**Kick-off: magnetic stripe backpack AGV**

Assembly plants ask us for a small driverless cart that follows tape on the floor and carries boxes on its back between stores and line. People push trolleys there today. We plan 200 carts a year at a middle price. Cost counts, but a stopped line costs the customer more.

**Load and size**
- 80 kg on a flat deck, with the load's centre up to 80 mm off the middle each way.
- Deck at most 400 mm high. Cart at most 850 mm long and 500 mm wide.
- Turns on the spot in a 1 m aisle.
- At most 60 kg empty, for two people to lift.

**Driving**
- At least 35 m/min loaded, forwards and backwards.
- Dry indoor floors with 3 % slopes, 2 mm hollows and 4 mm door sills. 20 mm floor clearance.
- Follows the site's 30 x 1.2 mm magnetic tape, reads its 125 kHz floor tags and answers its 433 MHz call transmitters.
- Lasts an 8 h shift, a third each loaded, empty and waiting, then charges from the site's 24 V chargers.

**Stopping**
- At 0.15 m/s or less half a metre before an obstacle. A touch at that speed stops it before anything hard meets.
- Emergency stop within reach at both ends, to IEC 60204-1 category 0.
- On loss of power it stops within 0.3 m and holds on the slope. One person can still push it away with a flat battery.

**Use and service**
- Operators choose routes and read faults and battery state at the cart. Service staff connect by USB and network.
- Worn traction parts can be changed without opening the body.

We have an ordinary fabrication and machine shop with welding, turning, milling, sheet work and coating. Outside suppliers offer castings, mouldings, extrusions, rubber goods, circuit boards, and drive and electrical components.

# The design

## What 80 kg asks of the wheels

My first mass budget is 45 kg. The pieces as laid out come to about 53 kg, or 520 N, so every sum uses 133 kg loaded.

I size for a slope of 2 degrees, a little over the 3 % asked. The slope takes 133 x 9.81 x 0.035 = 46 N, a start at 0.3 m/s² takes 40 N, and rolling takes about 21 N. That makes 107 N.

## Turning in one metre

A steered front wheel with a fixed rear axle is simple. With that axle 240 mm behind the middle of a 757 mm cart, though, the front corner sweeps a circle of about 1.3 m. Two driven wheels on the middle line turn the cart about its own centre. The corners of the bumpers then sweep 2 x √(198² + 378.5²) = 854 mm.

Four castors at x = ±150 and y = ±240 carry the body and load. With the load 80 mm off both ways and the castors trailing the worst way, one carries about 450 N on a level floor. Where a hollow lifts one castor off the floor, the most loaded one can take about 650 N, 10 % more than the 589 N of a 60 kg castor. So each is rated at 100 kg, or 981 N, and has a wheel 32 mm wide.

## Keeping grip on a floor that isn't flat

If the drive wheels were fixed rigidly among four castors, a 2 mm hollow would lift them clear. So each gearmotor hangs on a trailing arm with its own spring. The spring gives 346 N at 60 mm from the pivot and the axle lies at 150 mm, so 138 N reaches the tyre. The unit's own weight adds 46 N, which makes about 185 N whatever the payload. The rate at the tyre is 25 x 0.4² = 4 N/mm, so a 2 mm hollow costs 8 N.

Pull at the floor changes the tyre's load through the pivot's height. With the pivot 42 mm up and a friction of 0.6, the pair pulls 265 N forward and 190 N backward. A pivot at axle height, 65 mm, would leave only 176 N backward, less than the brakes can use. Going lower than 42 mm would spend floor clearance.

The arm is 6 mm S235 plate, laser cut, and one flat shape serves both sides. It turns on a 12 mm pin in bronze bushes, held by a bent 5 mm fork. Two dowels per fork fix the wheel's toe.

## Motor, gearing and brake

A 100 W, 3,000 rpm brushless motor with a 30:1 reducer turns the 130 mm wheel at 100 rpm, which is 41 m/min. A ratio of 40:1 would give 31 m/min and miss the target. Rated torque is 0.32 x 30 x 0.75 = 7.2 N m per wheel, against 107 / 2 x 0.065 = 3.5 N m needed. At peak torque the tyres slip first.

The wheel sits straight on the reducer's 15 mm shaft. At the arm's upper stop the tyre carries 237 N, 37 mm outside the outer bearing, and the bearings are 16 mm apart. The outer one takes 237 x 53 / 16 = 785 N, and a sideways skid of 140 N at the floor adds 140 x 65 / 16 = 569 N. Together that is 1,354 N, still light for a 20 x 42 x 12 ball bearing with a static rating of about 5,000 N.

Each motor has a spring-applied brake of 0.2 N m. Together they give 2 x 0.2 x 30 / 0.065 = 185 N at the floor before gear friction, just inside the backward grip. A ratchet handle on the rear face lifts both brakes through Bowden cables, without current.

## A deck that doesn't lean on the skin

The deck is 3 mm S235 on two bars with 280 mm clear between them. A narrow crate 300 mm long, set along the centreline, bends it with 785 x 280 / 4 = 55 N m, or 122 MPa. A 2 mm deck would reach 275 MPa, past the yield of 235.

Flat bars of 20 x 3 mm stand on edge along the deck's rim, stitch welded on their outer side. They stop a crate before its centre passes the castors.

Under the bars run two 20 mm square tubes on six posts. Four posts stand over the castors and two stand 25 mm inboard of the drive springs. The longest span is 330 mm. With 77 % of the load on one rail it sees about 80 MPa.

The base is a closed 3 mm plate 148 mm above the floor. The wheels run below it; the battery, drivers and control board stand above it.

## Skin for two hundred a year

A moulded cover of this size needs a large tool, spread over few carts. I use 1.5 mm DC01 sheet, laser cut, with corners rolled to 50 mm and powder coated. The skin is four open panels, not a closed box, so they slide on to the finished frame from the ends until they meet its plates. The butt seams take up the length error and are ground flush. Base, slot roofs, castor seats and posts have tabs or pegs, so the frame needs little fixturing.

## Seeing, touching, stopping

Four infrared sensors at each end see 0.8 m ahead. While any is blocked, a circuit without firmware limits the speed to 0.12 m/s. At a down ramp of 1.2 m/s² that takes 0.47 s and 0.19 m.

A rubber safety edge at each end has its contact strip in the nose and 13 mm of travel behind it. Edges, both stop buttons and the release handle's switch feed a safety relay. It cuts the motor supply and applies the brakes without the controller.

## Bought electrics and their wiring

- A 24 V, 20 Ah lithium pack gives 480 Wh. The shift takes (60 + 45 + 24) / 3 x 8 = 344 Wh.
- Magnetic bars on aluminium brackets sit 26 mm above the floor at both ends. A tag reader hangs near the middle.
- A 4.3 inch touchscreen, three USB sockets and a network socket sit in a sunken front panel. A battery meter is in the side.
- Most cables from the rear run under the deck rails, power mainly under one and signals under the other. Motor leads hang in slack loops to keyed sockets in the base.
- On the control board, the screen, safety, USB and charger plugs belong to a smaller connector series, so none of them can be swapped with a plug that carries 12 V or pack voltage.

## Building it and getting back in

1. Stack and weld posts, rails and top flange on the base. Turn the frame over for castor seats and slot liners.
2. Slide on the skin, weld, grind and coat. Weld the stops to the deck and coat it too.
3. Fit bumpers, sensors and light strips.
4. Build each drive unit on the bench and set its spring nuts until the tyre presses a scale with 185 N. Lift it in from below.
5. Fit castors, tag reader, electrical tray, panel fittings and battery, then the deck with ten screws.

A drive unit comes out from below after one plug, one cable nipple and four screws, with its spring held captive.

## Check against the brief

The scanners, bumpers and any overhang sensors called for below aren't in the model that follows yet, and hold up its release.

- **Payload:** met by calculation on a level floor, where one castor carries 450 N of the 981 N it is rated for. In hollows it can take 650 N, which is within the rating but still to be tested. An 80 kg load set down right over one castor puts about 823 N on it on a level floor, also within the rating. Outside the castors the deck tips early: 300 mm from the middle it takes an estimated 42 kg at the front and 33 kg at the rear. The stops along the deck's rim keep the load's centre inside the castors, whose wheels can touch the floor as near as 215 mm from the middle lengthwise and 125 mm sideways. That holds for evenly filled crates from 2 x (335 - 215) = 240 mm lengthwise and 2 x (220 - 125) = 190 mm across; smaller ones must ride wedged in the middle of a larger crate, and ones over 670 mm long or 440 mm wide are shut out. Whether that suits the plants' boxes is still to be asked.
- **Size:** met, at 757 long, or 791 with the new bumpers, about 455 wide and 360 high at the deck, or 380 over its stops, against 850, 500 and 400 allowed.
- **Aisle:** met, 854 mm, or 910 mm with the new bumpers, in 1,000 mm.
- **Mass:** open until the new scanners, bumpers and any overhang sensors are weighed. They may add 7 kg at most to the present 53 kg, which is already over my own budget.
- **Speed:** met, 41 m/min both ways against 35 asked.
- **Slope and hollows:** met for grip, 107 N needed against 190 N of grip in the worse direction; a hollow costs 8 N.
- **Sills:** to be tested. I expect 5 mm to pass at 0.25 m/s both ways. In reverse at creep with the load toward the rear, the wheels may spin. If they do on the 4 mm asked, the castors need larger wheels before release.
- **Floor clearance:** met, 25 mm under the arm's eye and the tag reader, where 20 is needed.
- **Tape, tags and calls:** provided for; to be tested on site.
- **Shift:** to be tested with the scanners fitted. Without them it takes 344 of 480 Wh. The cart parks at 10 %, which leaves 88 Wh, or 11 W, for both scanners, any overhang sensors, their circuits and the added weight; if they take more, the pack must grow. Eight hours fully loaded would empty the pack. A socket on the rear face takes the charger, whose plug needs a bridge to its third pole. Whether the site's chargers suit isn't shown: they must be made for lithium packs, end at 29.4 V and give no more than the socket's 7 A. The buyer has to tell us their data.
- **Slowing for obstacles:** missed for narrow posts and overhangs, otherwise to be tested. About 0.55 m is left ahead of the bumper, less 7 mm for each 10 ms of delay. The sensors look straight ahead at 100 mm height, up to 140 mm apart, so a narrow post can be missed. A dead emitter reads as clear until the test at the home station. Neither sensors nor speed guard are safety-rated. Each end needs a safety-rated laser scanner over the full width that slows the cart to creep half a metre before any obstacle that crosses its plane, and a safety-rated circuit that stops it short of a person at any speed and lets it go on once the way is clear. Its range has to be worked out, it adds to the price, and as even compact ones are about 80 mm high, the 38 mm sensor slot must grow. What hangs into the way above its plane is met at full speed. So each end also needs sensors that see up to the top of the load and slow the cart in time, unless the buyer agrees to keep routes clear of it.
- **Soft touch:** missed beside and above the edges, likely missed down a slope, otherwise to be tested. From 0.15 m/s the brakes need at least 8 mm of the 13 on the level and 10 mm down a 3 % slope, which leaves at most 33 and 18 ms for relay and brake. With the cart at the 60 kg allowed, the slope takes 11 mm and leaves under 15 ms, less than the two usually need. The edges cover 396 of the 450 mm width, and feel nothing that overhangs more than 62 mm above the floor. A touch at full speed ends in hard contact. Each end needs a bumper with 30 mm of travel, enough for 0.12 s of delay, that feels a touch over the full width and up to the top of the deck's stops, 380 mm above the floor, with a clear view for sensors and scanner and the controls at both ends still in reach. The 17 mm more at each end make the cart 791 mm long, and it turns in 2 × √(225² + 395.5²) = 910 mm.
- **Emergency stop:** a button at each end and category 0 by circuit; to be tested.
- **Loss of power:** 0.17 m of braking on the level and 0.21 m down a 3 % slope, or 0.18 and 0.23 m if the empty cart grows to 60 kg, plus what the brake's delay and the spinning rotors add. Both have to be worked out against the 0.3 m allowed; stopping is to be tested. Holding is met, with 185 N against the slope's 39 N.
- **Pushing by hand:** provided by the handle; effort to be tested.
- **Operator and service access:** provided by screen, meter and sockets; the software is to be tested.
- **Changing traction parts:** met, from below with the deck on.
- **Price:** not costed; parts and labour at 200 carts a year, with scanners, new bumpers and any overhang sensors, must be priced before release.

design.py (build123d, millimetres) builds the pieces and their assembly, and ends with product, the parts list, where each made piece names the folder of its shop programs. Its other words: bodies: what moves as one, the first standing still; joins: how the copies of a body hold; joints: a tree, each at 0 in the pose drawn; stops: copies that meet at the end of a range; couples: gears, screws, belts and cables; rolls: how it runs on the floor; springs: their two ends; cables: drawn only; order: each copy with the way it comes from, and how far; show: about six seconds of the product at work; along: threaded on before the wire is fixed; carries: the load of its use; yearly: how many are made in a year; spec: the ratings, loads, sizes and flows of such a product; drives: what moves each axis; tools: tool points with their payload. Part 1 of 3:

FILE: design.py
"""Magnetic-tape AGV with a flat deck for 80 kg. The front faces -y; the vehicle's left is +x."""
import math

from build123d import *


# ---- Body
WIDTH, LENGTH, HEIGHT, CORNER_R = 450, 680, 360, 50
FLOOR_GAP = 33
THIN, PLATE, TAPPED, THICK, ALU, PAD = 1.5, 3, 4, 5, 2, 4  # steel sheet (TAPPED takes M4 threads), aluminium sheet and rubber sheet
WELD_GAP = 0.1  # between faces that are clamped together for welding
SHELL_PLAY, CORNER_RELIEF = 0.7, 1  # the open panels stop on the plates' ends, with play a side and relief at the rolled corners
TAB, TAB_PLAY, TAB_X = 20, 0.2, (-100, 100)  # tabs and slots that place the welded pieces
CLEAR = {3: 3.4, 4: 4.5, 5: 5.5, 6: 6.6, 8: 9}  # clearance holes, ISO 273 medium
CLINCH_HOLE, STANDOFF_D = {4: 5.4, 5: 6.4, 6: 8.7}, 4.2  # seats of clinch nuts and M3 standoffs
WASHER = {4: (9, 4.3, 0.8), 6: (12, 6.4, 1.6)}  # ISO 7089
SPRING_WASHER = (11.8, 6.1, 1.6)  # DIN 127 M6
RIM_Z = HEIGHT - PLATE
INSIDE_W, INSIDE_L, INSIDE_R = WIDTH - 2 * (THIN + SHELL_PLAY), LENGTH - 2 * (THIN + WELD_GAP), CORNER_R - THIN + CORNER_RELIEF
NOTCH_FOOT, NOTCH_TOP, NOTCH_H = 160, 124, 12
SLOT_Y, SLOT_Z, SLOT_H = 280, 81, 38
SLOT_TOP = SLOT_Z + SLOT_H
SEAM_Y = SLOT_Y  # the shell's butt seams with the rear face and both skirts are ground flush
DECK_EDGE, DECK_END_X, DECK_SIDE_Y, DECK_HOLE, DECK_SINK = 10, 138, 280, 5, 9
DECK_SCREWS = [(s * (WIDTH / 2 - DECK_EDGE), y) for s in (-1, 1) for y in (-DECK_SIDE_Y, 0, DECK_SIDE_Y)]
DECK_SCREWS += [(s * DECK_END_X, e * (LENGTH / 2 - DECK_EDGE)) for s in (-1, 1) for e in (-1, 1)]
DECK_STOP_H, DECK_STOP_IN = 20, 2  # bars on the deck's rim, set in for the weld; they keep the centres of crates from 240 x 190 inside the castors
FLANGE_W, FLANGE_BAR, FLANGE_R = 16, 20, 10  # frame under the deck

# ---- Control panel; places on it are (across, up the slope) from the middle of the screen plate
WINDOW_W, WINDOW_Z, WINDOW_H = 336, 185, 155
PANEL_TILT, PANEL_Z, PANEL_BELOW, PANEL_ABOVE = 7, 255.5, 74.5, 85
PANEL_Y = -LENGTH / 2 + THIN + 0.1 + PANEL_BELOW * math.sin(math.radians(PANEL_TILT))
PANEL = Location((0, PANEL_Y, PANEL_Z), (90 - PANEL_TILT, 0, 0))
SURROUND_DEPTH, SURROUND_Z = 24, 178
SCREEN_PLATE, SCREEN_PLATE_R, SCREEN_PLATE_GAP, SCREEN_SCREWS = (196, 116), 4, 0.5, (184, 100)
FRAME_OUT, FRAME_IN, FRAME_EAR = (218, 138), (190, 110), 13  # tapped frame behind the screen plate
SCREEN_X, BEZEL, PICTURE = -20, (128, 102, 5), (95, 54)
SCREEN_CUT, SCREEN_DEPTH = (119, 93), 27  # cut-out of a 4.3 inch panel
CLAMP_X, CLAMP_Y, CLAMP_DEPTH = 35, 50.5, 9
USB_AT, USB_EARS, USB_CUT = [(65, -14 + k * 22.5) for k in (1, 0, -1)], 28, (15.5, 8)  # USB type A
NETWORK_AT, NETWORK_EARS, NETWORK_CUT = (-135, -23), 27, 19.5  # RJ45
START_AT, LAMP_AT, BUZZER_AT, STOP_AT = (-135, 42), (130, 42), (130, 0), (130, -42)
HOLE_22, HOLE_16 = 22.3, 16.2  # IEC 60947-5-1 mounting holes
KEY_NOTCH, KEY_PLAY = {HOLE_22: (3.2, 24.1), HOLE_16: (1.7, 17.9)}, 0.2  # width and overall height of their notches, for all that is twisted
BUTTON_DEPTH, STOP_DEPTH, SOCKET_DEPTH, SWITCH_DEPTH = 42, 32, 24, 36  # behind the panels
METER_Y, METER_Z, METER = 234, 317, (48, 29, 2.5)
METER_CUT, METER_DEPTH = (45.5, 26.5), 22
REAR_Z, SWITCH_X, CHARGE_X, ANTENNA_X, REAR_STOP_X = 296, 120, 68, -120, -60  # fittings of the rear face
SWITCH_POLES, CONTACT_POLES, ANTENNA_DEPTH = 8, 3, 10
RELEASE_Z, RELEASE_DEPTH, RELEASE_STROKE, RELEASE_OUTLETS, RELEASE_ROD = 246, 36, 10, 4, 6  # handle that lifts both brakes

# ---- Both ends, as they lie at the rear
OBSTACLE_X, OBSTACLE_Z, OBSTACLE_OUT = (-205, -70, 70, 205), SLOT_Z + SLOT_H / 2, 36
OBSTACLE_L, OBSTACLE_HEAD, OBSTACLE_HOLE = 62, 11, 18.5  # M18 x 1 barrel
STRIP_H, STRIP_T = 8, 1.5
LED, LED_PROUD, LED_PITCH, LEDS_ACROSS, LEDS_ROUND = 5, 0.6, 16.7, 21, 5
STRIP_LEAD, STRIP_HOLE, STRIP_BOOT = (20, SLOT_TOP + 5), 4.5, 6
EDGE_L, EDGE_H, EDGE_OUT, EDGE_Z, EDGE_NOSE_H, EDGE_R = 390, 28, 37, 48, 25, 5
CAP_WALL, CAP_END, CAP_LAP = 1.5, 3, 5
EDGE_RAIL_D, EDGE_RAIL_WALL, EDGE_RAIL_MOUTH, EDGE_PLAY = 10, 2, 16, 0.2
EDGE_SCREW_X, EDGE_LEAD, EDGE_HOLE = (-150, -50, 50, 150), (-72, 4), 6
EDGE_WALL, EDGE_WEB, CONTACT = 3, 2, (6, 16)  # the contact strip lies in the nose, with 13 of overtravel behind it
CONTACT_Y = EDGE_OUT - EDGE_WALL - CONTACT[0]
EDGE_BORE, EDGE_GROMMET_RIM = 4, 0.8  # the lead's way through grommet and rubber
TAPE_BAR, TAPE_Y, TAPE_Z, TAPE_SCREWS, TAPE_SCREW_Z, TAPE_LEAD_Z = (110, 17, 45), 300, 26, 80, 62, 64
RIB_Y = 316  # inner edge of the rib that backs the skirt and carries the tape sensor
TAPE_BRACKET, TAPE_SLOT, TAPE_FOOT_SCREWS, TAPE_FOOT_Y = (100, 25, 44), 12, 50, 325
SENSOR_BOARD, SENSOR_BOARD_Y, SENSOR_BOARD_HOLES = (96, 42), 236, (86, 32)
SENSOR_PLUGS = {"tape": (0, -11), "obstacle 1": (-19, -11), "obstacle 2": (-32, -11), "obstacle 3": (32, -11), "obstacle 4": (19, -11),
                "trunk": (0, 11), "strip": (22, 11)}
LEAD_ROW, RISER = SENSOR_BOARD_Y + SENSOR_PLUGS["tape"][1], (-42, 266)  # where the leads come up through the base

# ---- Chassis: the base is a closed floor, with all wheels under it and all boards on it
BASE_Z, BASE_L, LINER_RIM = 148, 2 * (SLOT_Y - THIN), 5
BASE_TOP = BASE_Z + PLATE
LAND_L, LAND_Y = 40, (-140, 30, 200)  # lands on the base's edges, to which the shell's springy sides are clamped
CASTOR_X, CASTOR_H, CASTOR_D, CASTOR_W, CASTOR_TRAIL = 150, 100, 75, 32, 25
CASTOR_Y = 240
CASTORS = [(s * CASTOR_X, e * CASTOR_Y) for e in (-1, 1) for s in (1, -1)]
CASTOR_PLATE, CASTOR_BOLTS = (80, 60, 3), (60, 42)
SEAT_W, SEAT_GAP, SEAT_WINDOW = 78, 60, (44, 16)
TUBE, TUBE_WALL, TUBE_R = 20, 1.5, 2.5
RAIL_L, RAIL_Z = 600, RIM_Z - TAPPED - TUBE / 2
POST_L = RAIL_Z - TUBE / 2 - BASE_TOP  # from shoulder to shoulder
PEG_W, PEG_L, PEG_HOLE = 5, 2.5, 5.5  # two at each end of a post place it on the base and under the rail; their holes vent the tubes
PEGS = [k * (TUBE - TUBE_WALL) / 2 for k in (-1, 1)]
FLANGE_PIN, FLANGE_PIN_L, FLANGE_PIN_Y = 5, 8, 280  # spring pins that place the top flange on the rails
FLANGE_PINS = [(s * CASTOR_X, e * FLANGE_PIN_Y) for s in (1, -1) for e in (-1, 1)]
READER, READER_Y, READER_Z, READER_SCREWS = (60, 60, 18), -120, 43, 44
BRIDGE_LEG, BRIDGE_FOOT, BRIDGE_W, BRIDGE_SCREWS, READER_HOLE, READER_GLAND = 55, 24, 24, 140, 12, (10, 8)
BASE_GROMMET, BASE_GROMMET_BORE = 14, 10

# ---- Drive units
# The body and its load stand on four castors, whose wheels touch 215 or more from the middle. A spring presses each drive wheel down with
# 185 N, wherever the load stands and however the floor twists; that leaves 150 of the empty cart's 520 N on the castors. The wheel's force
# changes by 4 N a millimetre: 146 N at the foot of a 1:12 ramp, 118 N at that of a 14 % one, and 237 N at the upper stop.
# At a friction of 0.6 the tyres pull 265 N forward, and pull back or brake with 190 N, against 107 N needed on a 2 degree slope; the drivers
# ramp up at 0.3 m/s2 and down at 1.2. Sills of 5 mm are crossed both ways at 0.25 m/s, and forward at creep too, with the load up to 100 off the middle.
# No castor lifts with 80 kg anywhere inside the castors. 300 from the middle the deck takes 42 kg at the front and 33 at the rear, and on its
# very edge 28 and 22, with the castors trailing the worst way.
TRACK, WHEEL_D, WHEEL_W, HUB_D, TYRE_R, TYRE_CROWN = 360, 130, 40, 116, 2.5, 1
AXLE_Z = WHEEL_D / 2
HUB_BORE, HUB_BOSS, HUB_BOSS_L, HUB_DISH, HUB_DISH_DEPTH = 15, 30, 3, 100, 12  # bore 15 H7
HUB_HOLE, HUB_HOLES, HUB_HOLE_CIRCLE, LEAD_IN = 20, 6, 66, 0.5
KEY_W, KEY_L, KEY_SEAT, KEYWAY_TO = 5, 25, 3, 9.8  # key 5 x 5 to DIN 6885
END_WASHER = 28
ARM_X = 149  # the gearhead's face
GEAR_SIDE, GEAR_L, GEAR_OFFSET, GEAR_CIRCLE, GEAR_PILOT, GEAR_RATIO = 90, 60, 18, 104, 46, 30  # 90 mm frame
SHAFT_L, SHAFT_SHOULDER, OUTPUT_BEARINGS = 38, 8, (-12, -28)
MOTOR_L, MOTOR_D, MOTOR_FLANGE, ROTOR_BEARINGS, STATOR_Z, STATOR_L, HALL_Z = 62, 84, 10, (-8, -58), -40, 26, -46
PINION_Z, PINION_L = 3, 11.8
MOTOR_LEAD_Z, MOTOR_LEAD_OUT, MOTOR_LEAD_PITCH = -46, 50, 8
MOTOR_TORQUE, MOTOR_PEAK, MOTOR_RPM, GEAR_EFFICIENCY = 0.32, 0.48, 3000, 0.75
BRAKE_D, BRAKE_L, BRAKE_ROOM, BRAKE_LEAD = 60, 20, 52, (34, -9)  # spring-applied, 0.2 N m, on the motor's tail
BRAKE_DISC, BRAKE_ARMATURE, BRAKE_GAP, BRAKE_SHAFT = (46, 3), 2.5, 0.1, 8
LEVER_Z, LEVER_REACH, LEVER_W, LEVER_PIN, LEVER_SWING = -12, 58, 8, 4, 8  # the brake's hand release lever
ABUTMENT_Z, ABUTMENT_T, ADJUSTER = -44, 4, (7, 8)  # lug on the motor for the lever's Bowden cable
RELEASE_HEAD_Z, WIRE_HOLE = -24, 2  # the inner end of the handle's rod, and the way of the cables' wires
RELEASE_RISER = (92, CASTOR_Y)  # where that cable comes up through the base
ARM_T, ARM_HALF, ARM_EYE, ARM_NECK_Z, ARM_R = 6, 47, 17, 80, 6
PIVOT_X, PIVOT_Y, PIVOT_Z = ARM_X + ARM_T / 2, -150, 42  # far ahead and low, so that the wheel's pull changes its load little
SWING = (-6.5, 5)  # the wheel follows the floor from 17 below the castors to 13 above them
BOSS_D, BOSS_SEAT, BOSS_PLAY, BOSS_BORE, BOSS_L = 26, 22, 0.05, 14, 82
BUSH_BORE, BUSH_L, BUSH_FLANGE, BUSH_LIP, BUSH_PRESS = 12, 15, 20, 1, 0.04  # flanged bush 12 x 14 to ISO 3547
# The pin's clips hold the fork's outer ear, the boss and a washer together with 0.75 of play, on turned lengths and one sheet thickness.
# The inner ear only bears the pin, and may stand 4 either way: twice what half a degree on each bend gives. The gap lets the brake's punch in.
FORK_GAP, END_PLAY, THRUST_WASHER = 104, 0.25, (18, 12, 1)
FORK_X = PIVOT_X + BOSS_L / 2 + BUSH_LIP + END_PLAY - FORK_GAP / 2
FORK_W, FORK_SHOULDER, FORK_EAR, FORK_BOLTS, FORK_TONGUE = 66, 24, 15, (44, 48), (88, 72)
DOWEL_D, DOWEL_L, DOWEL_PLAY = 6, 10, 0.05  # two ISO 2338 dowels hold each wheel's toe within 0.1 degree
DOWELS = [(0, k * FORK_BOLTS[1] / 2) for k in (-1, 1)]
PIN_D, PIN_L, PIN_END, CLIP_GROOVE, CLIP_T = 11.95, 126, 6, 9, 1.1  # grooves for DIN 6799 size 9
CLIP_AT = (THICK + BOSS_L + 2 * BUSH_LIP + THRUST_WASHER[2] + 3 * END_PLAY) / 2
PIN_X, PIN_OUT = FORK_X + FORK_GAP / 2 + THICK + END_PLAY - CLIP_AT, CLIP_AT + PIN_END
STOP_PAD_D, STOP_PAD_T, STOP_PAD_Y = 22, 5, -32  # under the base, over the arm
# The spring gives 25 N/mm and 346 N as fitted. It acts at 0.4 of the arm's length; the arm's own weight adds 46 N at the tyre.
SPRING_D, SPRING_WIRE, SPRING_COILS, SPRING_FREE, SPRING_L = 30, 4, 6, 76, 62
SPRING_OFFSET, SPRING_Y = 33, -90  # from the fork's middle, and along the cart
SPRING_X = FORK_X + SPRING_OFFSET
SPRING_SEAT_Z, SPRING_SEAT_W, SPRING_SEAT_HOLE = 54, 36, 22
CUP_SPIGOT, CUP_SPIGOT_L, CUP_FLANGE, LOWER_CUP_BORE, UPPER_CUP_BORE = 21, 5, 2.5, 16, 8.5
SPRING_Z = SPRING_SEAT_Z + ARM_T + CUP_FLANGE
ROD_L, ROD_HEAD_HOLE, THIN_NUT, DROOP_WASHER, DROOP_PAD_BORE = 120, 18, (8, 13, 4), (28, 9, 3), 7.5  # M8 bolt whose nuts set preload and droop
POST_Y = (-CASTOR_Y, SPRING_Y, CASTOR_Y)
POSTS = [(s * CASTOR_X, y) for y in POST_Y for s in (1, -1)]
MOTOR_SOCKET_X, MOTOR_SOCKET_DEPTH, MOTOR_PLUG_L = 42, 12, 36  # each drive unit unplugs and drops out from below
MOTOR_SOCKETS = [(s * MOTOR_SOCKET_X, READER_Y) for s in (1, -1)]

# ---- Battery and electrics
BATTERY, BATTERY_Y, BATTERY_PLAY = (170, 120, 130), 148, 0.5
BATTERY_Z = BASE_TOP + THIN + PAD
BATTERY_RIM, BATTERY_SCREWS, MAT_HOLE = 25, (120, 80), 12
BASE_WINDOW, BASE_WINDOW_R = (96, 100), 10  # saves weight, and is closed by the battery tray
BATTERY_PORTS = {"plus": (68, -40), "minus": (52, -40), "charge": (68, 42)}
STRAP_W, STRAP_X, STRAP_FOOT, STRAP_SCREW_X = 25, 91, 27, 108
FOAM, FOAM_SQUEEZE = 6, 2  # presses the battery down with about 200 N
STRAP_H = BATTERY_Z + BATTERY[2] + FOAM - FOAM_SQUEEZE + PLATE - BASE_TOP
PILLAR_D, PILLAR_L = 7.1, 25  # M5 standoffs
PILLARS = [(s * x, y) for s in (-1, 1) for x, y in ((100, -175), (110, 66))]
TRAY_W, TRAY_FRONT, TRAY_REAR, TRAY_LIP = 260, -217, 74, 14
TRAY_TOP = BASE_Z + PILLAR_L + ALU
STANDOFF_L, BOARD_T, BOARD_HOLE, BOARD_R, PLUG_H = 10, 1.6, 3.2, 3, 7
CONTROL_BOARD, CONTROL_BOARD_Y, CONTROL_BOARD_HOLES = (140, 80), -174, (65, 70)
CONTROL_PLUGS = {"start": (-52, -34), "screen": (-37, -34), "front trunk": (-18, -34), "usb": (14, -34), "lamp": (36, -34), "buzzer": (50, -34),
                 "right driver": (-50, 34), "safety": (-33, 34), "guard": (-22, 26), "reader": (-15, 34), "supply": (14, 34), "pack": (28, 34), "left driver": (48, 34),
                 "rear trunk": (-64, -10), "radio": (-64, 14), "charger": (64, -12)}  # JST XH and PH
PH_PLUGS = ("screen", "safety", "usb", "charger")  # the smaller series, so that none swaps with an XH plug that carries 12 V or the pack
DRIVER, DRIVER_X, DRIVER_Y, DRIVER_SCREWS = (96, 60, 28), 62, -55, 86
DRIVER_PORTS = {"brake": (-16, -22), "phases": (-6, -22), "halls": (4, -22), "signal": (22, -22), "plus": (-12, 22), "enable": (0, 22), "minus": (12, 22)}
GROMMET_HOLE, GROMMET_BORE, GROMMET_RIM = 22, 17, 2
GROMMETS = [*MOTOR_SOCKETS, (0, READER_Y)]
CLEAT_ROOM, CLEAT_WALL, CLEAT_L = (22, 7), 1.5, 12  # cable clamps under the deck rails
CLEATS = [(s * CASTOR_X, y) for s in (-1, 1) for y in (100, 180)]
RADIO, RADIO_AT, RADIO_SCREWS = (34, 48, 20), (-108, 20), 60
RADIO_PORTS = {"data": (0, -14), "antenna": (0, 14)}
DIN_L, DIN_W, DIN_H, DIN_T, DIN_X, DIN_Y, DIN_SCREWS = 215, 35, 7.5, 1, 18, 22, 150  # top-hat rail EN 60715
MODULE_L, MODULE_SHOULDER, MODULE_ROW = 76, 42, 30
MODULES = {"Converter": (-74, 26, (0,)), "Safety relay": (-37, 45, (-17.5, -10.5, -3.5, 3.5, 10.5, 17.5)), "Drive relay": (5, 36, (-12, 0, 12)),
           "Terminal block": (46, 44, (-16, -8, 0, 8, 16)), "Fuse holder": (78, 18, (0,)), "Regulator": (106, 35, (-8, 8))}  # x, width, terminals
TRAY_NUTS = [(s * DRIVER_X + k * DRIVER_SCREWS / 2, DRIVER_Y) for s in (1, -1) for k in (-1, 1)]
TRAY_NUTS += [(RADIO_AT[0], RADIO_AT[1] + k * RADIO_SCREWS / 2) for k in (-1, 1)] + [(DIN_X + k * DIN_SCREWS / 2, DIN_Y) for k in (-1, 1)]

UP = (Align.CENTER, Align.CENTER, Align.MIN)
DOWN = (Align.CENTER, Align.CENTER, Align.MAX)


def corners(size, at=(0, 0)):
    return [(at[0] + i * size[0] / 2, at[1] + j * size[1] / 2) for j in (-1, 1) for i in (-1, 1)]


CONTROL_HOLES = [(i * CONTROL_BOARD_HOLES[0], j * CONTROL_BOARD_HOLES[1] / 2) for j in (-1, 1) for i in (-1, 0, 1)]
GEAR_BOLTS = corners((GEAR_CIRCLE / math.sqrt(2),) * 2)


def bent_section(plane, t, *path):
    """The section of a sheet that is bent square along its middle line, with an inside radius of one thickness."""
    path = [Vector(p) for p in path]
    normals = [(b - a).normalized().rotate(Axis.Z, 90) * t / 2 for a, b in zip(path, path[1:])]
    mitres = [normals[0], *(a + b for a, b in zip(normals, normals[1:])), normals[-1]]
    turns = [math.copysign(t / 2, a.cross(b).Z) for a, b in zip(normals, normals[1:])]
    with BuildSketch(plane) as section:
        with BuildLine():
            for hand in (1, -1):
                FilletPolyline([p + m * hand for p, m in zip(path, mitres)], radius=[1.5 * t - hand * turn for turn in turns])
            for k in (0, -1):
                Line(path[k] + mitres[k], path[k] - mitres[k])
        make_face()
    return section.sketch


def half_section(*points):
    """The half section (radius, z) of a round piece."""
    with BuildSketch(Plane.XZ) as section:
        with BuildLine():
            Polyline(*points, close=True)
        make_face()
    return section.sketch


def keyed_hole(d):
    """A mounting hole with its notch toward +y."""
    width, overall = KEY_NOTCH[d]
    with BuildSketch() as hole:
        Circle(d / 2)
        Rectangle(width, overall - d / 2, align=(Align.CENTER, Align.MIN))
    return hole.sketch


def key_lug(d):
    """The section of the lug on a fitting's barrel that lies in that notch."""
    width, overall = KEY_NOTCH[d]
    with BuildSketch() as lug:
        with Locations((0, overall - d / 2 - KEY_PLAY)):
            Rectangle(width - KEY_PLAY, 3, align=(Align.CENTER, Align.MAX))
    return lug.sketch


# ---------------------------------------------------------------- Welded body
def wall_section(z, start, end):
    """The body's wall at the height z, between two places along y."""
    with BuildSketch(Plane.XY.offset(z)) as section:
        RectangleRounded(WIDTH, LENGTH, CORNER_R)
        RectangleRounded(WIDTH - 2 * THIN, LENGTH - 2 * THIN, CORNER_R - THIN, mode=Mode.SUBTRACT)
        with Locations((0, (start + end) / 2)):
            Rectangle(2 * WIDTH, end - start, mode=Mode.INTERSECT)
    return section.sketch


def make_shell():
    """An open U: the front above its sensor slot, and both sides."""
    notch_z = FLOOR_GAP + NOTCH_H
    with BuildPart() as shell:
        extrude(wall_section(FLOOR_GAP, -LENGTH, SEAM_Y), amount=RIM_Z - FLOOR_GAP)
        with BuildSketch(Plane.YZ):
            with Locations((-SEAM_Y, SLOT_TOP)):
                Rectangle(LENGTH, SLOT_TOP, align=(Align.MAX, Align.MAX))
            Polygon((-NOTCH_FOOT / 2, FLOOR_GAP), (NOTCH_FOOT / 2, FLOOR_GAP), (NOTCH_TOP / 2, notch_z), (-NOTCH_TOP / 2, notch_z), align=None)
        extrude(amount=WIDTH, both=True, mode=Mode.SUBTRACT)
        with BuildSketch(Plane.YZ):
            with Locations((METER_Y, METER_Z)):
                Rectangle(*METER_CUT)
        extrude(amount=-WIDTH, mode=Mode.SUBTRACT)
        with BuildSketch(Plane.XZ):
            with Locations((0, WINDOW_Z + WINDOW_H / 2)):
                RectangleRounded(WINDOW_W, WINDOW_H, THIN)
            with Locations((-STRIP_LEAD[0], STRIP_LEAD[1])):
                Circle(STRIP_HOLE / 2)
        extrude(amount=LENGTH, mode=Mode.SUBTRACT)
    return shell.part


def make_rear_shell():
    """The rear face above its sensor slot."""
    with BuildPart() as shell:
        extrude(wall_section(SLOT_TOP, SEAM_Y, LENGTH), amount=RIM_Z - SLOT_TOP)
        with BuildSketch(Plane.XZ):
            for d, places in ((HOLE_22, [(SWITCH_X, REAR_Z), (0, RELEASE_Z)]), (HOLE_16, [(CHARGE_X, REAR_Z), (REAR_STOP_X, REAR_Z)])):
                with Locations(places):
                    add(keyed_hole(d))
            with Locations((ANTENNA_X, REAR_Z)):
                Circle(CLEAR[6] / 2)
            with Locations(STRIP_LEAD):
                Circle(STRIP_HOLE / 2)
        extrude(amount=-LENGTH, mode=Mode.SUBTRACT)
    return shell.part


def make_skirt():
    """The strip under a sensor slot, which carries the safety edge."""
    with BuildPart() as skirt:
        extrude(wall_section(FLOOR_GAP, SEAM_Y, LENGTH), amount=SLOT_Z - FLOOR_GAP)
        with BuildSketch(Plane.XZ):
            with Locations([(x, EDGE_Z) for x in EDGE_SCREW_X]):
                Circle(CLINCH_HOLE[4] / 2)
            with Locations((EDGE_LEAD[0], EDGE_Z + EDGE_LEAD[1])):
                Circle(EDGE_HOLE / 2)
        extrude(amount=-LENGTH, mode=Mode.SUBTRACT)
    return skirt.part


def make_slot_liner():
    """Floor and back wall of a sensor slot; the origin is the slot's middle on the wall's outer face. The wall rises to the base, and takes its tabs and the roof's."""
    floor, top = -(SLOT_H + THIN) / 2, BASE_TOP + LINER_RIM - OBSTACLE_Z
    with BuildPart() as liner:
        extrude(bent_section(Plane.YZ, THIN, (LENGTH / 2 - SLOT_Y, floor), (-THIN / 2, floor), (-THIN / 2, top)), amount=INSIDE_W / 2, both=True)
        with BuildSketch():
            with Locations((0, -SLOT_Y)):
                RectangleRounded(INSIDE_W, INSIDE_L, INSIDE_R)
        extrude(amount=top, both=True, mode=Mode.INTERSECT)
        with BuildSketch(Plane.XZ):
            with Locations([(x, 0) for x in OBSTACLE_X]):
                Circle(OBSTACLE_HOLE / 2)
            for z, t in ((SLOT_H / 2, THIN), (BASE_Z - OBSTACLE_Z, PLATE)):
                with Locations([(x, z + t / 2) for x in TAB_X]):
                    Rectangle(TAB + TAB_PLAY, t + TAB_PLAY)
        extrude(amount=THIN, mode=Mode.SUBTRACT)
    return liner.part


def end_outline(y):
    """What lies inside the shell beyond y, which is the sketch's origin."""
    with BuildSketch() as outline:
        with Locations((0, -y)):
            RectangleRounded(INSIDE_W, INSIDE_L, INSIDE_R)
        Rectangle(WIDTH, LENGTH, align=(Align.CENTER, Align.MIN), mode=Mode.INTERSECT)
    return outline.sketch


def make_slot_roof():
    with BuildPart() as roof:
        extrude(end_outline(SLOT_Y), amount=THIN)
        with Locations([(x, 0) for x in TAB_X]):
            Box(TAB, 2 * THIN, THIN, align=(Align.CENTER, Align.MAX, Align.MIN))
    return roof.part


def make_skirt_rib():
    """Flush with the skirt's lower edge, behind the safety edge."""
    with BuildPart() as rib:
        extrude(end_outline(RIB_Y), amount=PLATE)
        with Locations([(x, TAPE_FOOT_Y - RIB_Y) for x in TAPE_FEET]):
            Hole(CLINCH_HOLE[4] / 2)
    return rib.part


def make_panel_surround():
    """Cheeks and roof of the sunken panel."""
    x, top = (WINDOW_W + THIN) / 2, WINDOW_Z + WINDOW_H + THIN / 2 - SURROUND_Z
    with BuildPart() as surround:
        extrude(bent_section(Plane.XZ, THIN, (-x, 0), (-x, top), (x, top), (x, 0)), amount=SURROUND_DEPTH, dir=(0, 1, 0))
    return surround.part


def make_control_panel():
    with BuildPart() as panel:
        with BuildSketch():
            with Locations((0, (PANEL_ABOVE - PANEL_BELOW) / 2)):
                RectangleRounded(WINDOW_W - 2 * WELD_GAP, PANEL_ABOVE + PANEL_BELOW, THIN)
            RectangleRounded(*(s + 2 * SCREEN_PLATE_GAP for s in SCREEN_PLATE), SCREEN_PLATE_R + SCREEN_PLATE_GAP, mode=Mode.SUBTRACT)
            with Locations(START_AT, LAMP_AT, BUZZER_AT):
                Circle(HOLE_22 / 2, mode=Mode.SUBTRACT)
            with Locations(STOP_AT):
                add(keyed_hole(HOLE_16), mode=Mode.SUBTRACT)
            with Locations(NETWORK_AT):
                Circle(NETWORK_CUT / 2, mode=Mode.SUBTRACT)
                with GridLocations(NETWORK_EARS, 0, 2, 1):
                    Circle(CLEAR[3] / 2, mode=Mode.SUBTRACT)
        extrude(amount=-THIN)
    return panel.part


def make_screen_frame():
    with BuildPart() as frame:
        with BuildSketch():
            RectangleRounded(*FRAME_OUT, SCREEN_PLATE_R)
            Rectangle(FRAME_IN[0], SCREEN_SCREWS[1] - FRAME_EAR, mode=Mode.SUBTRACT)
            Rectangle(SCREEN_SCREWS[0] - FRAME_EAR, FRAME_IN[1], mode=Mode.SUBTRACT)
        extrude(amount=-TAPPED)
        with Locations(corners(SCREEN_SCREWS)):
            Hole(4 / 2)
    return frame.part


def make_top_flange():
    """A rim with two bars, which lie on the deck rails and carry the deck."""
    length, side = INSIDE_L - 2 * FLANGE_W, INSIDE_W / 2 - FLANGE_W - CASTOR_X - FLANGE_BAR / 2
    with BuildPart() as flange:
        with BuildSketch():
            RectangleRounded(INSIDE_W, INSIDE_L, INSIDE_R)
            RectangleRounded(2 * CASTOR_X - FLANGE_BAR, length, FLANGE_R, mode=Mode.SUBTRACT)
            with GridLocations(2 * CASTOR_X + FLANGE_BAR + side, 0, 2, 1):
                RectangleRounded(side, length, 2 * FLANGE_R, mode=Mode.SUBTRACT)
        extrude(amount=-TAPPED)
        with Locations(DECK_SCREWS):
            Hole(4 / 2)
        with Locations(FLANGE_PINS):
            Hole(FLANGE_PIN / 2)
    return flange.part


TAPE_FEET = [k * TAPE_FOOT_SCREWS / 2 for k in (-1, 1)]
READER_FEET = [(0, READER_Y + k * BRIDGE_SCREWS / 2) for k in (-1, 1)]
BATTERY_FEET, STRAP_FEET = corners(BATTERY_SCREWS, (0, BATTERY_Y)), [(k * STRAP_SCREW_X, BATTERY_Y) for k in (-1, 1)]
BASE_STANDOFFS = [p for e in (-1, 1) for p in corners(SENSOR_BOARD_HOLES, (0, e * SENSOR_BOARD_Y))]
FORK_HOLES = [p for s in (1, -1) for p in corners(FORK_BOLTS, (s * FORK_X, PIVOT_Y))]
DOWEL_HOLES = [(s * FORK_X + x, PIVOT_Y + y) for s in (1, -1) for x, y in DOWELS]
PEG_HOLES = [(x, y + peg) for x, y in POSTS for peg in PEGS]
SPRINGS = [(s * SPRING_X, SPRING_Y) for s in (1, -1)]
SEAT_LEGS = [k * (SEAT_GAP + PLATE) / 2 for k in (-1, 1)]
BASE_GROMMETS = [(e * x, e * y) for e in (-1, 1) for x, y in (*((x, LEAD_ROW) for x in OBSTACLE_X), RISER)] + [(0, READER_Y)]
BASE_GROMMETS += [(s * RELEASE_RISER[0], RELEASE_RISER[1]) for s in (1, -1)]
BASE_SEATS = {STANDOFF_D: BASE_STANDOFFS, CLINCH_HOLE[4]: READER_FEET, CLINCH_HOLE[5]: BATTERY_FEET + STRAP_FEET, PILLAR_D: PILLARS, CLINCH_HOLE[6]: FORK_HOLES}


def make_base_plate():
    """Its tabs place the slot liners; its slots and peg holes place the castor seats and the posts."""
    with BuildPart() as base:
        with BuildSketch():
            Rectangle(INSIDE_W, BASE_L)
            with Locations([(x, 0) for x in TAB_X]):
                Rectangle(TAB, BASE_L + 2 * PLATE)
            with Locations([(0, y) for y in LAND_Y]):
                Rectangle(WIDTH - 2 * (THIN + WELD_GAP), LAND_L)
            with Locations(MOTOR_SOCKETS):
                add(keyed_hole(HOLE_22), rotation=180, mode=Mode.SUBTRACT)
            with Locations([(x, y + leg) for x, y in CASTORS for leg in SEAT_LEGS]):
                Rectangle(TAB + TAB_PLAY, PLATE + TAB_PLAY, mode=Mode.SUBTRACT)
            with Locations((0, BATTERY_Y)):
                RectangleRounded(*BASE_WINDOW, BASE_WINDOW_R, mode=Mode.SUBTRACT)
        extrude(amount=PLATE)
        for d, places in (*BASE_SEATS.items(), (DOWEL_D + DOWEL_PLAY, DOWEL_HOLES), (BASE_GROMMET, BASE_GROMMETS), (PEG_HOLE, PEG_HOLES), (ROD_HEAD_HOLE, SPRINGS)):
            with Locations(places):
                Hole(d / 2)
    return base.part


def make_castor_seat():
    """A U under the base for a castor; the origin is the middle of the castor's plate."""
    (near, far), rise = SEAT_LEGS, BASE_Z - CASTOR_H
    with BuildPart() as seat:
        extrude(bent_section(Plane.YZ, PLATE, (near, rise), (near, PLATE / 2), (far, PLATE / 2), (far, rise)), amount=SEAT_W / 2, both=True)
        with Locations([(0, leg, rise) for leg in SEAT_LEGS]):
            Box(TAB, PLATE, PLATE, align=UP)
        with BuildSketch(Plane.XZ):
            with Locations((0, rise / 2 + PLATE)):
                SlotOverall(*SEAT_WINDOW)
        extrude(amount=SEAT_GAP, both=True, mode=Mode.SUBTRACT)
        with Locations(corners(CASTOR_BOLTS)):
            Hole(CLINCH_HOLE[6] / 2)
    return seat.part


def tube_section():
    with BuildSketch() as section:
        RectangleRounded(TUBE, TUBE, TUBE_R)
        RectangleRounded(TUBE - 2 * TUBE_WALL, TUBE - 2 * TUBE_WALL, TUBE_R - TUBE_WALL, mode=Mode.SUBTRACT)
    return section.sketch


def make_post():
    """Its shoulders stand on the base and carry the rail; the origin is the lower one."""
    with BuildPart() as post:
        extrude(Pos(0, 0, -PEG_L) * tube_section(), amount=POST_L + 2 * PEG_L)
        with Locations([(k * (TUBE + PEG_W) / 2, 0, z) for k in (-1, 1) for z in (-PEG_L, POST_L)]):
            Box(TUBE, TUBE, PEG_L, align=UP, mode=Mode.SUBTRACT)
    return post.part


RAIL_HOLES = {1: (PEG_HOLE, [y + peg for y in POST_Y for peg in PEGS]), -1: (FLANGE_PIN, [-FLANGE_PIN_Y, FLANGE_PIN_Y])}  # by wall: size and places


def make_deck_rail():
    """Its +y wall takes the posts' pegs, and its -y wall the top flange's pins."""
    with BuildPart() as rail:
        extrude(tube_section(), amount=RAIL_L / 2, both=True)
        for wall, (d, places) in RAIL_HOLES.items():
            with Locations([Location((0, wall * TUBE / 2, z), (-wall * 90, 0, 0)) for z in places]):
                Hole(d / 2, 2 * TUBE_WALL)
    return rail.part


# ---------------------------------------------------------------- Covers
def make_deck():
    with BuildPart() as deck:
        with BuildSketch():
            RectangleRounded(WIDTH, LENGTH, CORNER_R)
        extrude(amount=-PLATE)
        with Locations(DECK_SCREWS):
            CounterSinkHole(DECK_HOLE / 2, DECK_SINK / 2, counter_sink_angle=90)
    return deck.part


def deck_stop(length):
    """A flat bar on edge; the origin is the middle of its foot."""
    with BuildPart() as stop:
        Box(length, PLATE, DECK_STOP_H, align=UP)
        fillet(stop.edges().filter_by(Axis.Y).group_by(Axis.Z)[-1], DECK_STOP_H / 2)
    return stop.part


def make_side_stop():
    return deck_stop(LENGTH - 2 * CORNER_R)


def make_end_stop():
    return deck_stop(WIDTH - 2 * CORNER_R)


def make_screen_plate():
    with BuildPart() as plate:
        with BuildSketch():
            RectangleRounded(*SCREEN_PLATE, SCREEN_PLATE_R)
            with Locations((SCREEN_X, 0)):
                Rectangle(*SCREEN_CUT, mode=Mode.SUBTRACT)
            with Locations(USB_AT):
                Rectangle(*USB_CUT, mode=Mode.SUBTRACT)
                with GridLocations(USB_EARS, 0, 2, 1):
                    Circle(CLEAR[3] / 2, mode=Mode.SUBTRACT)
            with Locations(corners(SCREEN_SCREWS)):
                Circle(CLEAR[4] / 2, mode=Mode.SUBTRACT)
        extrude(amount=-THIN)
    return plate.part


# ---------------------------------------------------------------- Suspension
def swung(y, z, angle):
    """Where a level line of the arm at the height z passes y, once the arm has swung by that angle."""
    tilt = math.radians(angle)
    return PIVOT_Z + (z - PIVOT_Z) / math.cos(tilt) + (y - PIVOT_Y) * math.tan(tilt)


ARM_BOLTS = [(y, z + AXLE_Z + GEAR_OFFSET) for y, z in GEAR_BOLTS]
DROOP_PAD_Z = swung(SPRING_Y + DROOP_WASHER[0] / 2, SPRING_SEAT_Z, SWING[0]) - STOP_PAD_T


def make_swing_arm():
    """One flat trailing arm for both sides, drawn at its own y and z. Its upper edge lies flat on the stop pad at the end of the rise; the slot takes the spring seat."""
    low, high = (AXLE_Z + GEAR_OFFSET + k * ARM_HALF for k in (-1, 1))
    land = [(y, swung(y, BASE_Z - STOP_PAD_T, -SWING[1])) for y in (0, -ARM_HALF)]
    nose = PIVOT_Y - ARM_EYE
    outline = [((ARM_HALF, low), ARM_R), ((ARM_HALF, high), ARM_R), (land[0], 0), (land[1], ARM_R), ((-ARM_HALF, ARM_NECK_Z), 2 * ARM_R),
               ((nose, PIVOT_Z + ARM_EYE), 2.5 * ARM_R), ((nose, PIVOT_Z - ARM_EYE), 2.5 * ARM_R), ((PIVOT_Y, PIVOT_Z - ARM_EYE), 0), ((-ARM_HALF, low), 0)]
    with BuildPart() as arm:
        with BuildSketch(Plane.YZ):
            with BuildLine():
                FilletPolyline([p for p, _ in outline], radius=[r for _, r in outline], close=True)
            make_face()
            with Locations((SPRING_Y, SPRING_SEAT_Z + ARM_T / 2)):
                Rectangle(TAB + TAB_PLAY, ARM_T + TAB_PLAY, mode=Mode.SUBTRACT)
            for d, places in ((GEAR_PILOT + 0.3, [(0, AXLE_Z)]), (BOSS_SEAT, [(PIVOT_Y, PIVOT_Z)]), (6, ARM_BOLTS)):
                with Locations(places):
                    Circle(d / 2, mode=Mode.SUBTRACT)
        extrude(amount=ARM_T / 2, both=True)
    return arm.part


def make_spring_seat():
    """Tabbed into the arm's outer face and welded; the origin lies under the spring."""
    reach = SPRING_X - ARM_X - ARM_T
    with BuildPart() as seat:
        with BuildSketch():
            Circle(SPRING_SEAT_W / 2)
            Rectangle(reach, SPRING_SEAT_W, align=(Align.MAX, Align.CENTER))
            Rectangle(reach + ARM_T - 1, TAB, align=(Align.MAX, Align.CENTER))
        extrude(amount=ARM_T)
        Hole(SPRING_SEAT_HOLE / 2)
    return seat.part


def make_lower_cup():
    """A spigot each way, for the seat and for the spring; the bore leaves the rod free as the arm swings."""
    with BuildPart() as cup:
        Cylinder(SPRING_D / 2, CUP_FLANGE)
        Cylinder(CUP_SPIGOT / 2, CUP_FLANGE + 2 * CUP_SPIGOT_L)
        ends = cup.edges().filter_by(GeomType.CIRCLE).group_by(Axis.Z)
        chamfer(ends[0] + ends[-1], LEAD_IN)
        Hole(LOWER_CUP_BORE / 2)
    return cup.part


def make_upper_cup():
    """Centres the spring on the rod, under the nuts that set the preload; z = 0 is the spring's end."""
    with BuildPart() as cup:
        Cylinder(SPRING_D / 2, CUP_FLANGE, align=UP)
        Cylinder(CUP_SPIGOT / 2, CUP_SPIGOT_L, align=DOWN)
        chamfer(cup.edges().group_by(Axis.Z)[0], LEAD_IN)
        Hole(UPPER_CUP_BORE / 2)
    return cup.part


def make_drive_spring():
    return ring(SPRING_D, SPRING_D - 2 * SPRING_WIRE, SPRING_L)


def make_droop_pad():
    """Its bore grips the rod, and keeps the washer down on its nut."""
    return ring(DROOP_WASHER[0], DROOP_PAD_BORE, STOP_PAD_T)


def make_pivot_boss():
    """Its shoulder stops on the arm's outer face, and squares it for welding."""
    with BuildPart() as boss:
        Cylinder((BOSS_SEAT - BOSS_PLAY) / 2, BOSS_L)
        with Locations((0, 0, ARM_T / 2)):
            Cylinder(BOSS_D / 2, (BOSS_L - ARM_T) / 2, align=UP)
        Hole(BOSS_BORE / 2)
        ends = boss.edges().filter_by(GeomType.CIRCLE).group_by(Axis.Z)
        chamfer(ends[0] + ends[-1], LEAD_IN)
    return boss.part


def make_pivot_bracket():
    """One fork for both sides, dowelled and screwed under the base; its ears are reamed in line for the pin. Its tongue holds the spring's rod, and bears under a post."""
    x, drop = (FORK_GAP + THICK) / 2, PIVOT_Z - BASE_Z
    tip, half = drop - FORK_EAR, FORK_W / 2
    with BuildPart() as fork:
        extrude(bent_section(Plane.XZ, THICK, (-x, tip), (-x, -THICK / 2), (x, -THICK / 2), (x, tip)), amount=half, both=True)
        with BuildSketch(Plane.YZ):
            with BuildLine():
                FilletPolyline((-half, 0), (-half, -FORK_SHOULDER), (-FORK_EAR, tip), (FORK_EAR, tip), (half, -FORK_SHOULDER), (half, 0),
                               radius=[0, 0, 2 * ARM_R, 2 * ARM_R, 0, 0], close=True)
            make_face()
        extrude(amount=FORK_GAP, both=True, mode=Mode.INTERSECT)
        with BuildSketch() as tongue:
            Rectangle(*FORK_TONGUE, align=(Align.CENTER, Align.MIN))
            fillet(tongue.vertices().group_by(Axis.Y)[-1], 2 * ARM_R - 1)
        extrude(amount=-THICK)
        for d, places in ((CLEAR[6], corners(FORK_BOLTS)), (DOWEL_D, DOWELS), (CLEAR[8], [(k * SPRING_OFFSET, SPRING_Y - PIVOT_Y) for k in (-1, 1)])):
            with Locations(places):
                Hole(d / 2)
        with Locations([Location((k * (FORK_GAP / 2 + THICK), 0, drop), (0, k * 90, 0)) for k in (-1, 1)]):
            CounterSinkHole(BUSH_BORE / 2, BUSH_BORE / 2 + LEAD_IN, THICK, counter_sink_angle=90)
    return fork.part


def make_pivot_pin():
    """The origin lies midway between the clips; the long end, toward -z, floats in the fork's inner ear."""
    with BuildPart() as pin:
        with Locations((0, 0, PIN_OUT)):
            Cylinder(PIN_D / 2, PIN_L, align=DOWN)
        chamfer(pin.edges().filter_by(GeomType.CIRCLE), 2 * LEAD_IN)
        with BuildSketch(Plane.XZ):
            with Locations([(CLIP_GROOVE / 2, k * (CLIP_AT + CLIP_T / 2)) for k in (-1, 1)]):
                Rectangle(PIN_D, CLIP_T + 0.1, align=(Align.MIN, Align.CENTER))
        revolve(axis=Axis.Z, mode=Mode.SUBTRACT)
    return pin.part


def ring(outside, bore, height):
    with BuildPart() as piece:
        Cylinder(outside / 2, height, align=UP)
        Hole(bore / 2)
    return piece.part


def make_stop_pad():
    with BuildPart() as pad:
        Cylinder(STOP_PAD_D / 2, STOP_PAD_T, align=UP)
    return pad.part


def make_end_washer():
    return ring(END_WASHER, CLEAR[6], PLATE)


# ---------------------------------------------------------------- Brackets, trays and boards
def make_tape_bracket():
    """Non-magnetic angle; the origin is where its leg's inner face meets the underside of the rib. The slots set the bar's height."""
    width, foot, leg = TAPE_BRACKET
    with BuildPart() as bracket:
        extrude(bent_section(Plane.YZ, ALU, (ALU / 2, leg - ALU), (ALU / 2, -ALU / 2), (foot, -ALU / 2)), amount=width / 2, both=True)
        with BuildSketch(Plane.XZ):
            with Locations([(k * TAPE_SCREWS / 2, TAPE_SCREW_Z - FLOOR_GAP) for k in (-1, 1)]):
                SlotOverall(TAPE_SLOT, CLEAR[4], rotation=90)
        extrude(amount=-ALU, mode=Mode.SUBTRACT)
        with Locations([(x, TAPE_FOOT_Y - TAPE_Y - TAPE_BAR[1] / 2) for x in TAPE_FEET]):
            Hole(CLEAR[4] / 2)
    return bracket.part


def make_reader_bridge():
    """A hat section that hangs the reader under the base, clear of the steel; the origin is the middle of the reader's back."""
    foot, low, top = BRIDGE_LEG + BRIDGE_FOOT, ALU / 2, BASE_Z - READER_Z - ALU / 2
    with BuildPart() as bridge:
        section = bent_section(Plane.XZ, ALU, (-foot, top), (-BRIDGE_LEG, top), (-BRIDGE_LEG, low), (BRIDGE_LEG, low), (BRIDGE_LEG, top), (foot, top))
        extrude(section, amount=BRIDGE_W / 2, both=True)
        for pitch in (READER_SCREWS, BRIDGE_SCREWS):
            with GridLocations(pitch, 0, 2, 1):
                Hole(CLEAR[4] / 2)
        Hole(READER_HOLE / 2)
    return bridge.part


def make_battery_tray():
    """Four rims, with open corners."""
    x, y = (s / 2 + BATTERY_PLAY + THIN / 2 for s in BATTERY[:2])
    with BuildPart() as tray:
        for plane, half, other in ((Plane.XZ, x, y), (Plane.YZ, y, x)):
            extrude(bent_section(plane, THIN, (-half, BATTERY_RIM), (-half, THIN / 2), (half, THIN / 2), (half, BATTERY_RIM)), amount=other - 3 * THIN, both=True)
        fillet(tray.edges().group_by(Axis.Z)[-1].filter_by(lambda e: e.length < 2 * THIN), PLATE)
        with Locations(corners(BATTERY_SCREWS)):
            Hole(CLEAR[5] / 2)
    return tray.part


def make_battery_mat():
    with BuildPart() as mat:
        with BuildSketch():
            RectangleRounded(BATTERY[0] - 2 * PAD, BATTERY[1] - 2 * PAD, PAD)
        extrude(amount=PAD)
        with Locations(corners(BATTERY_SCREWS)):
            Hole(MAT_HOLE / 2)
    return mat.part


def make_battery_strap():
    foot, low, top = STRAP_X + STRAP_FOOT, PLATE / 2, STRAP_H - PLATE / 2
    with BuildPart() as strap:
        extrude(bent_section(Plane.XZ, PLATE, (-foot, low), (-STRAP_X, low), (-STRAP_X, top), (STRAP_X, top), (STRAP_X, low), (foot, low)), amount=STRAP_W / 2, both=True)
        with GridLocations(2 * STRAP_SCREW_X, 0, 2, 1):
            Hole(CLEAR[5] / 2)
    return strap.part


def make_strap_pad():
    with BuildPart() as pad:
        with BuildSketch():
            RectangleRounded(BATTERY[0] - 2 * PAD, STRAP_W, PAD)
        extrude(amount=FOAM)
    return pad.part


def make_electrical_tray():
    """Aluminium, which spreads the drivers' heat."""
    x = (TRAY_W - ALU) / 2
    with BuildPart() as tray:
        section = bent_section(Plane.XZ.offset(-TRAY_FRONT), ALU, (-x, -TRAY_LIP), (-x, -ALU / 2), (x, -ALU / 2), (x, -TRAY_LIP))
        extrude(section, amount=TRAY_REAR - TRAY_FRONT, dir=(0, 1, 0))
        for d, places in ((CLEAR[5], PILLARS), (CLINCH_HOLE[4], TRAY_NUTS), (GROMMET_HOLE, GROMMETS),
                          (STANDOFF_D, [(u, v + CONTROL_BOARD_Y) for u, v in CONTROL_HOLES])):
            with Locations(places):
                Hole(d / 2)
    return tray.part


def bare_board(size, holes):
    with BuildPart() as board:
        with BuildSketch():
            RectangleRounded(*size, BOARD_R)
        extrude(amount=BOARD_T)
        with Locations(holes):
            Hole(BOARD_HOLE / 2)
    return board.part


def make_control_board():
    return bare_board(CONTROL_BOARD, CONTROL_HOLES)


def make_sensor_board():
    return bare_board(SENSOR_BOARD, corners(SENSOR_BOARD_HOLES))


# ---------------------------------------------------------------- Safety edges and light strips
def edge_rail_outline():
    """A C rail, as (outward, up)."""
    half, wall, mouth = EDGE_H / 2, EDGE_RAIL_WALL, EDGE_RAIL_MOUTH / 2
    upper = [(0, half), (EDGE_RAIL_D, half), (EDGE_RAIL_D, mouth), (EDGE_RAIL_D - wall, mouth), (EDGE_RAIL_D - wall, half - wall), (wall, half - wall)]
    return [(u, -v) for u, v in upper] + upper[::-1]

def make_edge_rail():
    with BuildPart() as rail:
        with BuildSketch(Plane.YZ):
            Polygon(*edge_rail_outline(), align=None)
        extrude(amount=EDGE_L / 2, both=True)
        with BuildSketch(Plane.XZ):
            with Locations([(x, 0) for x in EDGE_SCREW_X]):
                Circle(CLEAR[4] / 2)
            with Locations(EDGE_LEAD):
                Circle(EDGE_HOLE / 2)
        extrude(amount=-EDGE_RAIL_WALL, mode=Mode.SUBTRACT)
    return rail.part


def edge_section(back, grow):
    """The rubber's outline from back outward, grown or shrunk all round."""
    half, nose = EDGE_H / 2 + grow, EDGE_NOSE_H / 2 + grow
    with BuildSketch(Plane.YZ) as section:
        with BuildLine():
            FilletPolyline((back, -half), (back + EDGE_RAIL_D, -half), (EDGE_OUT + grow, -nose), (EDGE_OUT + grow, nose), (back + EDGE_RAIL_D, half), (back, half),
                           radius=[0, 0, EDGE_R + grow, EDGE_R + grow, 0, 0], close=True)
        make_face()
    return section.sketch


def make_safety_edge():
    """Hollow rubber profile with a T foot; a web parts the contact strip's chamber from the overtravel chamber behind it."""
    lip = EDGE_RAIL_D - EDGE_RAIL_WALL
    with BuildPart() as edge:
        extrude(edge_section(0, 0), amount=EDGE_L / 2, both=True)
        with BuildSketch(Plane.YZ):
            Rectangle(EDGE_RAIL_D, 2 * EDGE_H, align=(Align.MIN, Align.CENTER))
            with Locations((lip, 0)):
                Rectangle(3, EDGE_H - 2 * (EDGE_RAIL_WALL + EDGE_PLAY), align=(Align.MAX, Align.CENTER), mode=Mode.SUBTRACT)
                Rectangle(EDGE_RAIL_WALL, EDGE_RAIL_MOUTH - 2 * EDGE_PLAY, align=(Align.MIN, Align.CENTER), mode=Mode.SUBTRACT)
        extrude(amount=EDGE_L / 2, both=True, mode=Mode.SUBTRACT)
        extrude(edge_section(EDGE_RAIL_D + EDGE_WALL, -EDGE_WALL), amount=EDGE_L / 2, both=True, mode=Mode.SUBTRACT)
        with Locations((0, CONTACT_Y, 0)):
            Box(EDGE_L, EDGE_WEB, EDGE_NOSE_H - EDGE_WALL, align=(Align.CENTER, Align.MAX, Align.CENTER))
        with BuildSketch(Plane.XZ):
            with Locations(EDGE_LEAD):
                Circle(EDGE_BORE / 2)
        extrude(amount=-CONTACT_Y, mode=Mode.SUBTRACT)
    return edge.part


def make_contact_strip():
    with BuildPart() as strip:
        Box(EDGE_L - 2, *CONTACT, align=(Align.CENTER, Align.MIN, Align.CENTER))
        fillet(strip.edges().filter_by(Axis.X).group_by(Axis.Y)[-1], 2)
    return strip.part


def make_edge_cap():
    """The origin is the end of the profile; the cap laps over it."""
    with BuildPart() as cap:
        extrude(edge_section(0, CAP_WALL), amount=CAP_END, dir=(1, 0, 0))
        fillet(cap.edges().group_by(Axis.X)[-1].filter_by(lambda e: e.center().Y > 1), 1)
        extrude(edge_section(0, CAP_WALL), amount=CAP_LAP, dir=(-1, 0, 0))
        extrude(edge_section(0, 0.05), amount=CAP_LAP, dir=(-1, 0, 0), mode=Mode.SUBTRACT)
    return cap.part


def make_light_strip():
    with BuildPart() as strip:
        with BuildSketch():
            RectangleRounded(WIDTH + 2 * STRIP_T, LENGTH + 2 * STRIP_T, CORNER_R + STRIP_T)
            RectangleRounded(WIDTH, LENGTH, CORNER_R, mode=Mode.SUBTRACT)
            with Locations((0, SLOT_Y)):
                Rectangle(2 * WIDTH, LENGTH, align=(Align.CENTER, Align.MIN), mode=Mode.INTERSECT)
        extrude(amount=STRIP_H)
        diode = (2 * LED_PROUD, LED, LED)
        with Locations(Location((0, LENGTH / 2 + STRIP_T, STRIP_H / 2), (0, 0, 90))):
            with GridLocations(0, LED_PITCH, 1, LEDS_ACROSS):
                Box(*diode)
        for s, start in ((1, 0), (-1, 90)):
            with Locations((s * (WIDTH / 2 - CORNER_R), LENGTH / 2 - CORNER_R, STRIP_H / 2)):
                with PolarLocations(CORNER_R + STRIP_T, LEDS_ROUND, start + 45 / LEDS_ROUND, 90):
                    Box(*diode)
        with BuildSketch(Plane.XZ.offset(-LENGTH / 2)):  # moulded boot that takes the lead through the shell
            with Locations((STRIP_LEAD[0], STRIP_LEAD[1] - SLOT_TOP)):
                Circle((STRIP_HOLE - 0.3) / 2)
        extrude(amount=STRIP_BOOT)
    return strip.part


# ---------------------------------------------------------------- Bought: gearmotor, wheel and castor
def make_gearhead():
    """The origin is the output shaft on the mounting face; the motor sits GEAR_OFFSET above it."""
    with BuildPart() as case:
        with BuildSketch():
            with Locations((0, GEAR_OFFSET)):
                RectangleRounded(GEAR_SIDE, GEAR_SIDE, 6)
                with Locations(GEAR_BOLTS):
                    Circle(CLEAR[6] / 2, mode=Mode.SUBTRACT)
        extrude(amount=-GEAR_L)
        Cylinder(GEAR_PILOT / 2, 4, align=UP)
        chamfer(case.edges().group_by(Axis.Z)[-1], LEAD_IN)
        with Locations((0, GEAR_OFFSET, -GEAR_L)):
            Cylinder(83 / 2, 30, align=UP, mode=Mode.SUBTRACT)
        with Locations([(0, 0, z) for z in OUTPUT_BEARINGS]):
            Cylinder(42 / 2, 12, align=UP, mode=Mode.SUBTRACT)
        Cylinder(36 / 2, 30, align=DOWN, mode=Mode.SUBTRACT)
        Cylinder(30 / 2, 4, align=UP, mode=Mode.SUBTRACT)
    return case.part


def make_output_shaft():
    """With the last wheel of the gear train, the key's seat and an M6 end thread."""
    with BuildPart() as shaft:
        revolve(half_section((0, -45), (22, -45), (22, -32), (12, -32), (12, -28), (10, -28), (10, SHAFT_SHOULDER), (7.49, SHAFT_SHOULDER), (7.49, SHAFT_L - LEAD_IN),
                             (7, SHAFT_L), (3, SHAFT_L), (3, SHAFT_L - 16), (0, SHAFT_L - 16)), axis=Axis.Z)
        with BuildSketch(Plane.YZ.offset(HUB_BORE / 2 - KEY_SEAT)):
            with Locations((0, (SHAFT_SHOULDER + SHAFT_L) / 2)):
                SlotOverall(KEY_L, KEY_W, rotation=90)
        extrude(amount=KEY_W, mode=Mode.SUBTRACT)
    return shaft.part


def make_wheel_key():
    with BuildPart() as key:
        with BuildSketch(Plane.YZ):
            SlotOverall(KEY_L, KEY_W, rotation=90)
        extrude(amount=KEY_W)
    return key.part


def make_motor_case():
    """The origin is the middle of the flange's face; the leads leave toward +x, and the release cable's lug stands toward -x."""
    with BuildPart() as case:
        with BuildSketch():
            RectangleRounded(GEAR_SIDE, GEAR_SIDE, 6)
            with Locations(GEAR_BOLTS):
                Circle(CLEAR[6] / 2, mode=Mode.SUBTRACT)
        extrude(amount=-MOTOR_FLANGE)
        Cylinder(MOTOR_D / 2, MOTOR_L, align=DOWN)
        fillet(case.edges().group_by(Axis.Z)[0], 4)
        Cylinder(83 / 2, 2, align=UP)
        with Locations((MOTOR_LEAD_OUT, 0, MOTOR_LEAD_Z)):
            Box(12, 14, 20, align=(Align.MAX, Align.CENTER, Align.CENTER))
        with Locations((-LEVER_REACH - 6, 0, ABUTMENT_Z)):
            Box(LEVER_REACH - 34, 12, ABUTMENT_T, align=(Align.MIN, Align.CENTER, Align.MAX))
        with Locations((-LEVER_REACH, 0, ABUTMENT_Z)):
            Cylinder(ADJUSTER[0] / 2, ADJUSTER[1], align=UP)
            Hole(WIRE_HOLE / 2)
        with Locations((0, 0, -MOTOR_FLANGE)):
            Cylinder(76 / 2, 40, align=DOWN, mode=Mode.SUBTRACT)
        with Locations([(0, 0, z) for z in ROTOR_BEARINGS]):
            Cylinder(26 / 2, 8, align=UP, mode=Mode.SUBTRACT)
        with Locations((0, 0, 2)):
            Cylinder(20 / 2, MOTOR_FLANGE + 2, align=DOWN, mode=Mode.SUBTRACT)
        Hole(12 / 2)
    return case.part


def make_motor_stator():
    with BuildPart() as stator:
        Cylinder(76 / 2, STATOR_L, align=UP)
        Hole(42 / 2)
        with PolarLocations(28, 12):
            Hole(8 / 2)
    return stator.part


def make_motor_rotor():
    """Shaft and magnet ring; one end takes the gearhead's pinion, the other the brake's disc."""
    step, tail = ROTOR_BEARINGS[1], -MOTOR_L - BRAKE_L / 2
    with BuildPart() as rotor:
        revolve(half_section((0, tail), (BRAKE_SHAFT / 2, tail), (BRAKE_SHAFT / 2, step), (5, step), (5, -50), (7, -50), (7, STATOR_Z), (20.5, STATOR_Z),
                             (20.5, STATOR_Z + STATOR_L), (7, STATOR_Z + STATOR_L), (7, -8), (5, -8), (5, 3), (4, 3), (4, 14), (0, 14)), axis=Axis.Z)
        with Locations((BRAKE_SHAFT / 2 - 1, 0, -MOTOR_L)):  # flat that drives the disc
            Box(2, BRAKE_SHAFT, BRAKE_L, align=(Align.MIN, Align.CENTER, Align.MAX), mode=Mode.SUBTRACT)
    return rotor.part
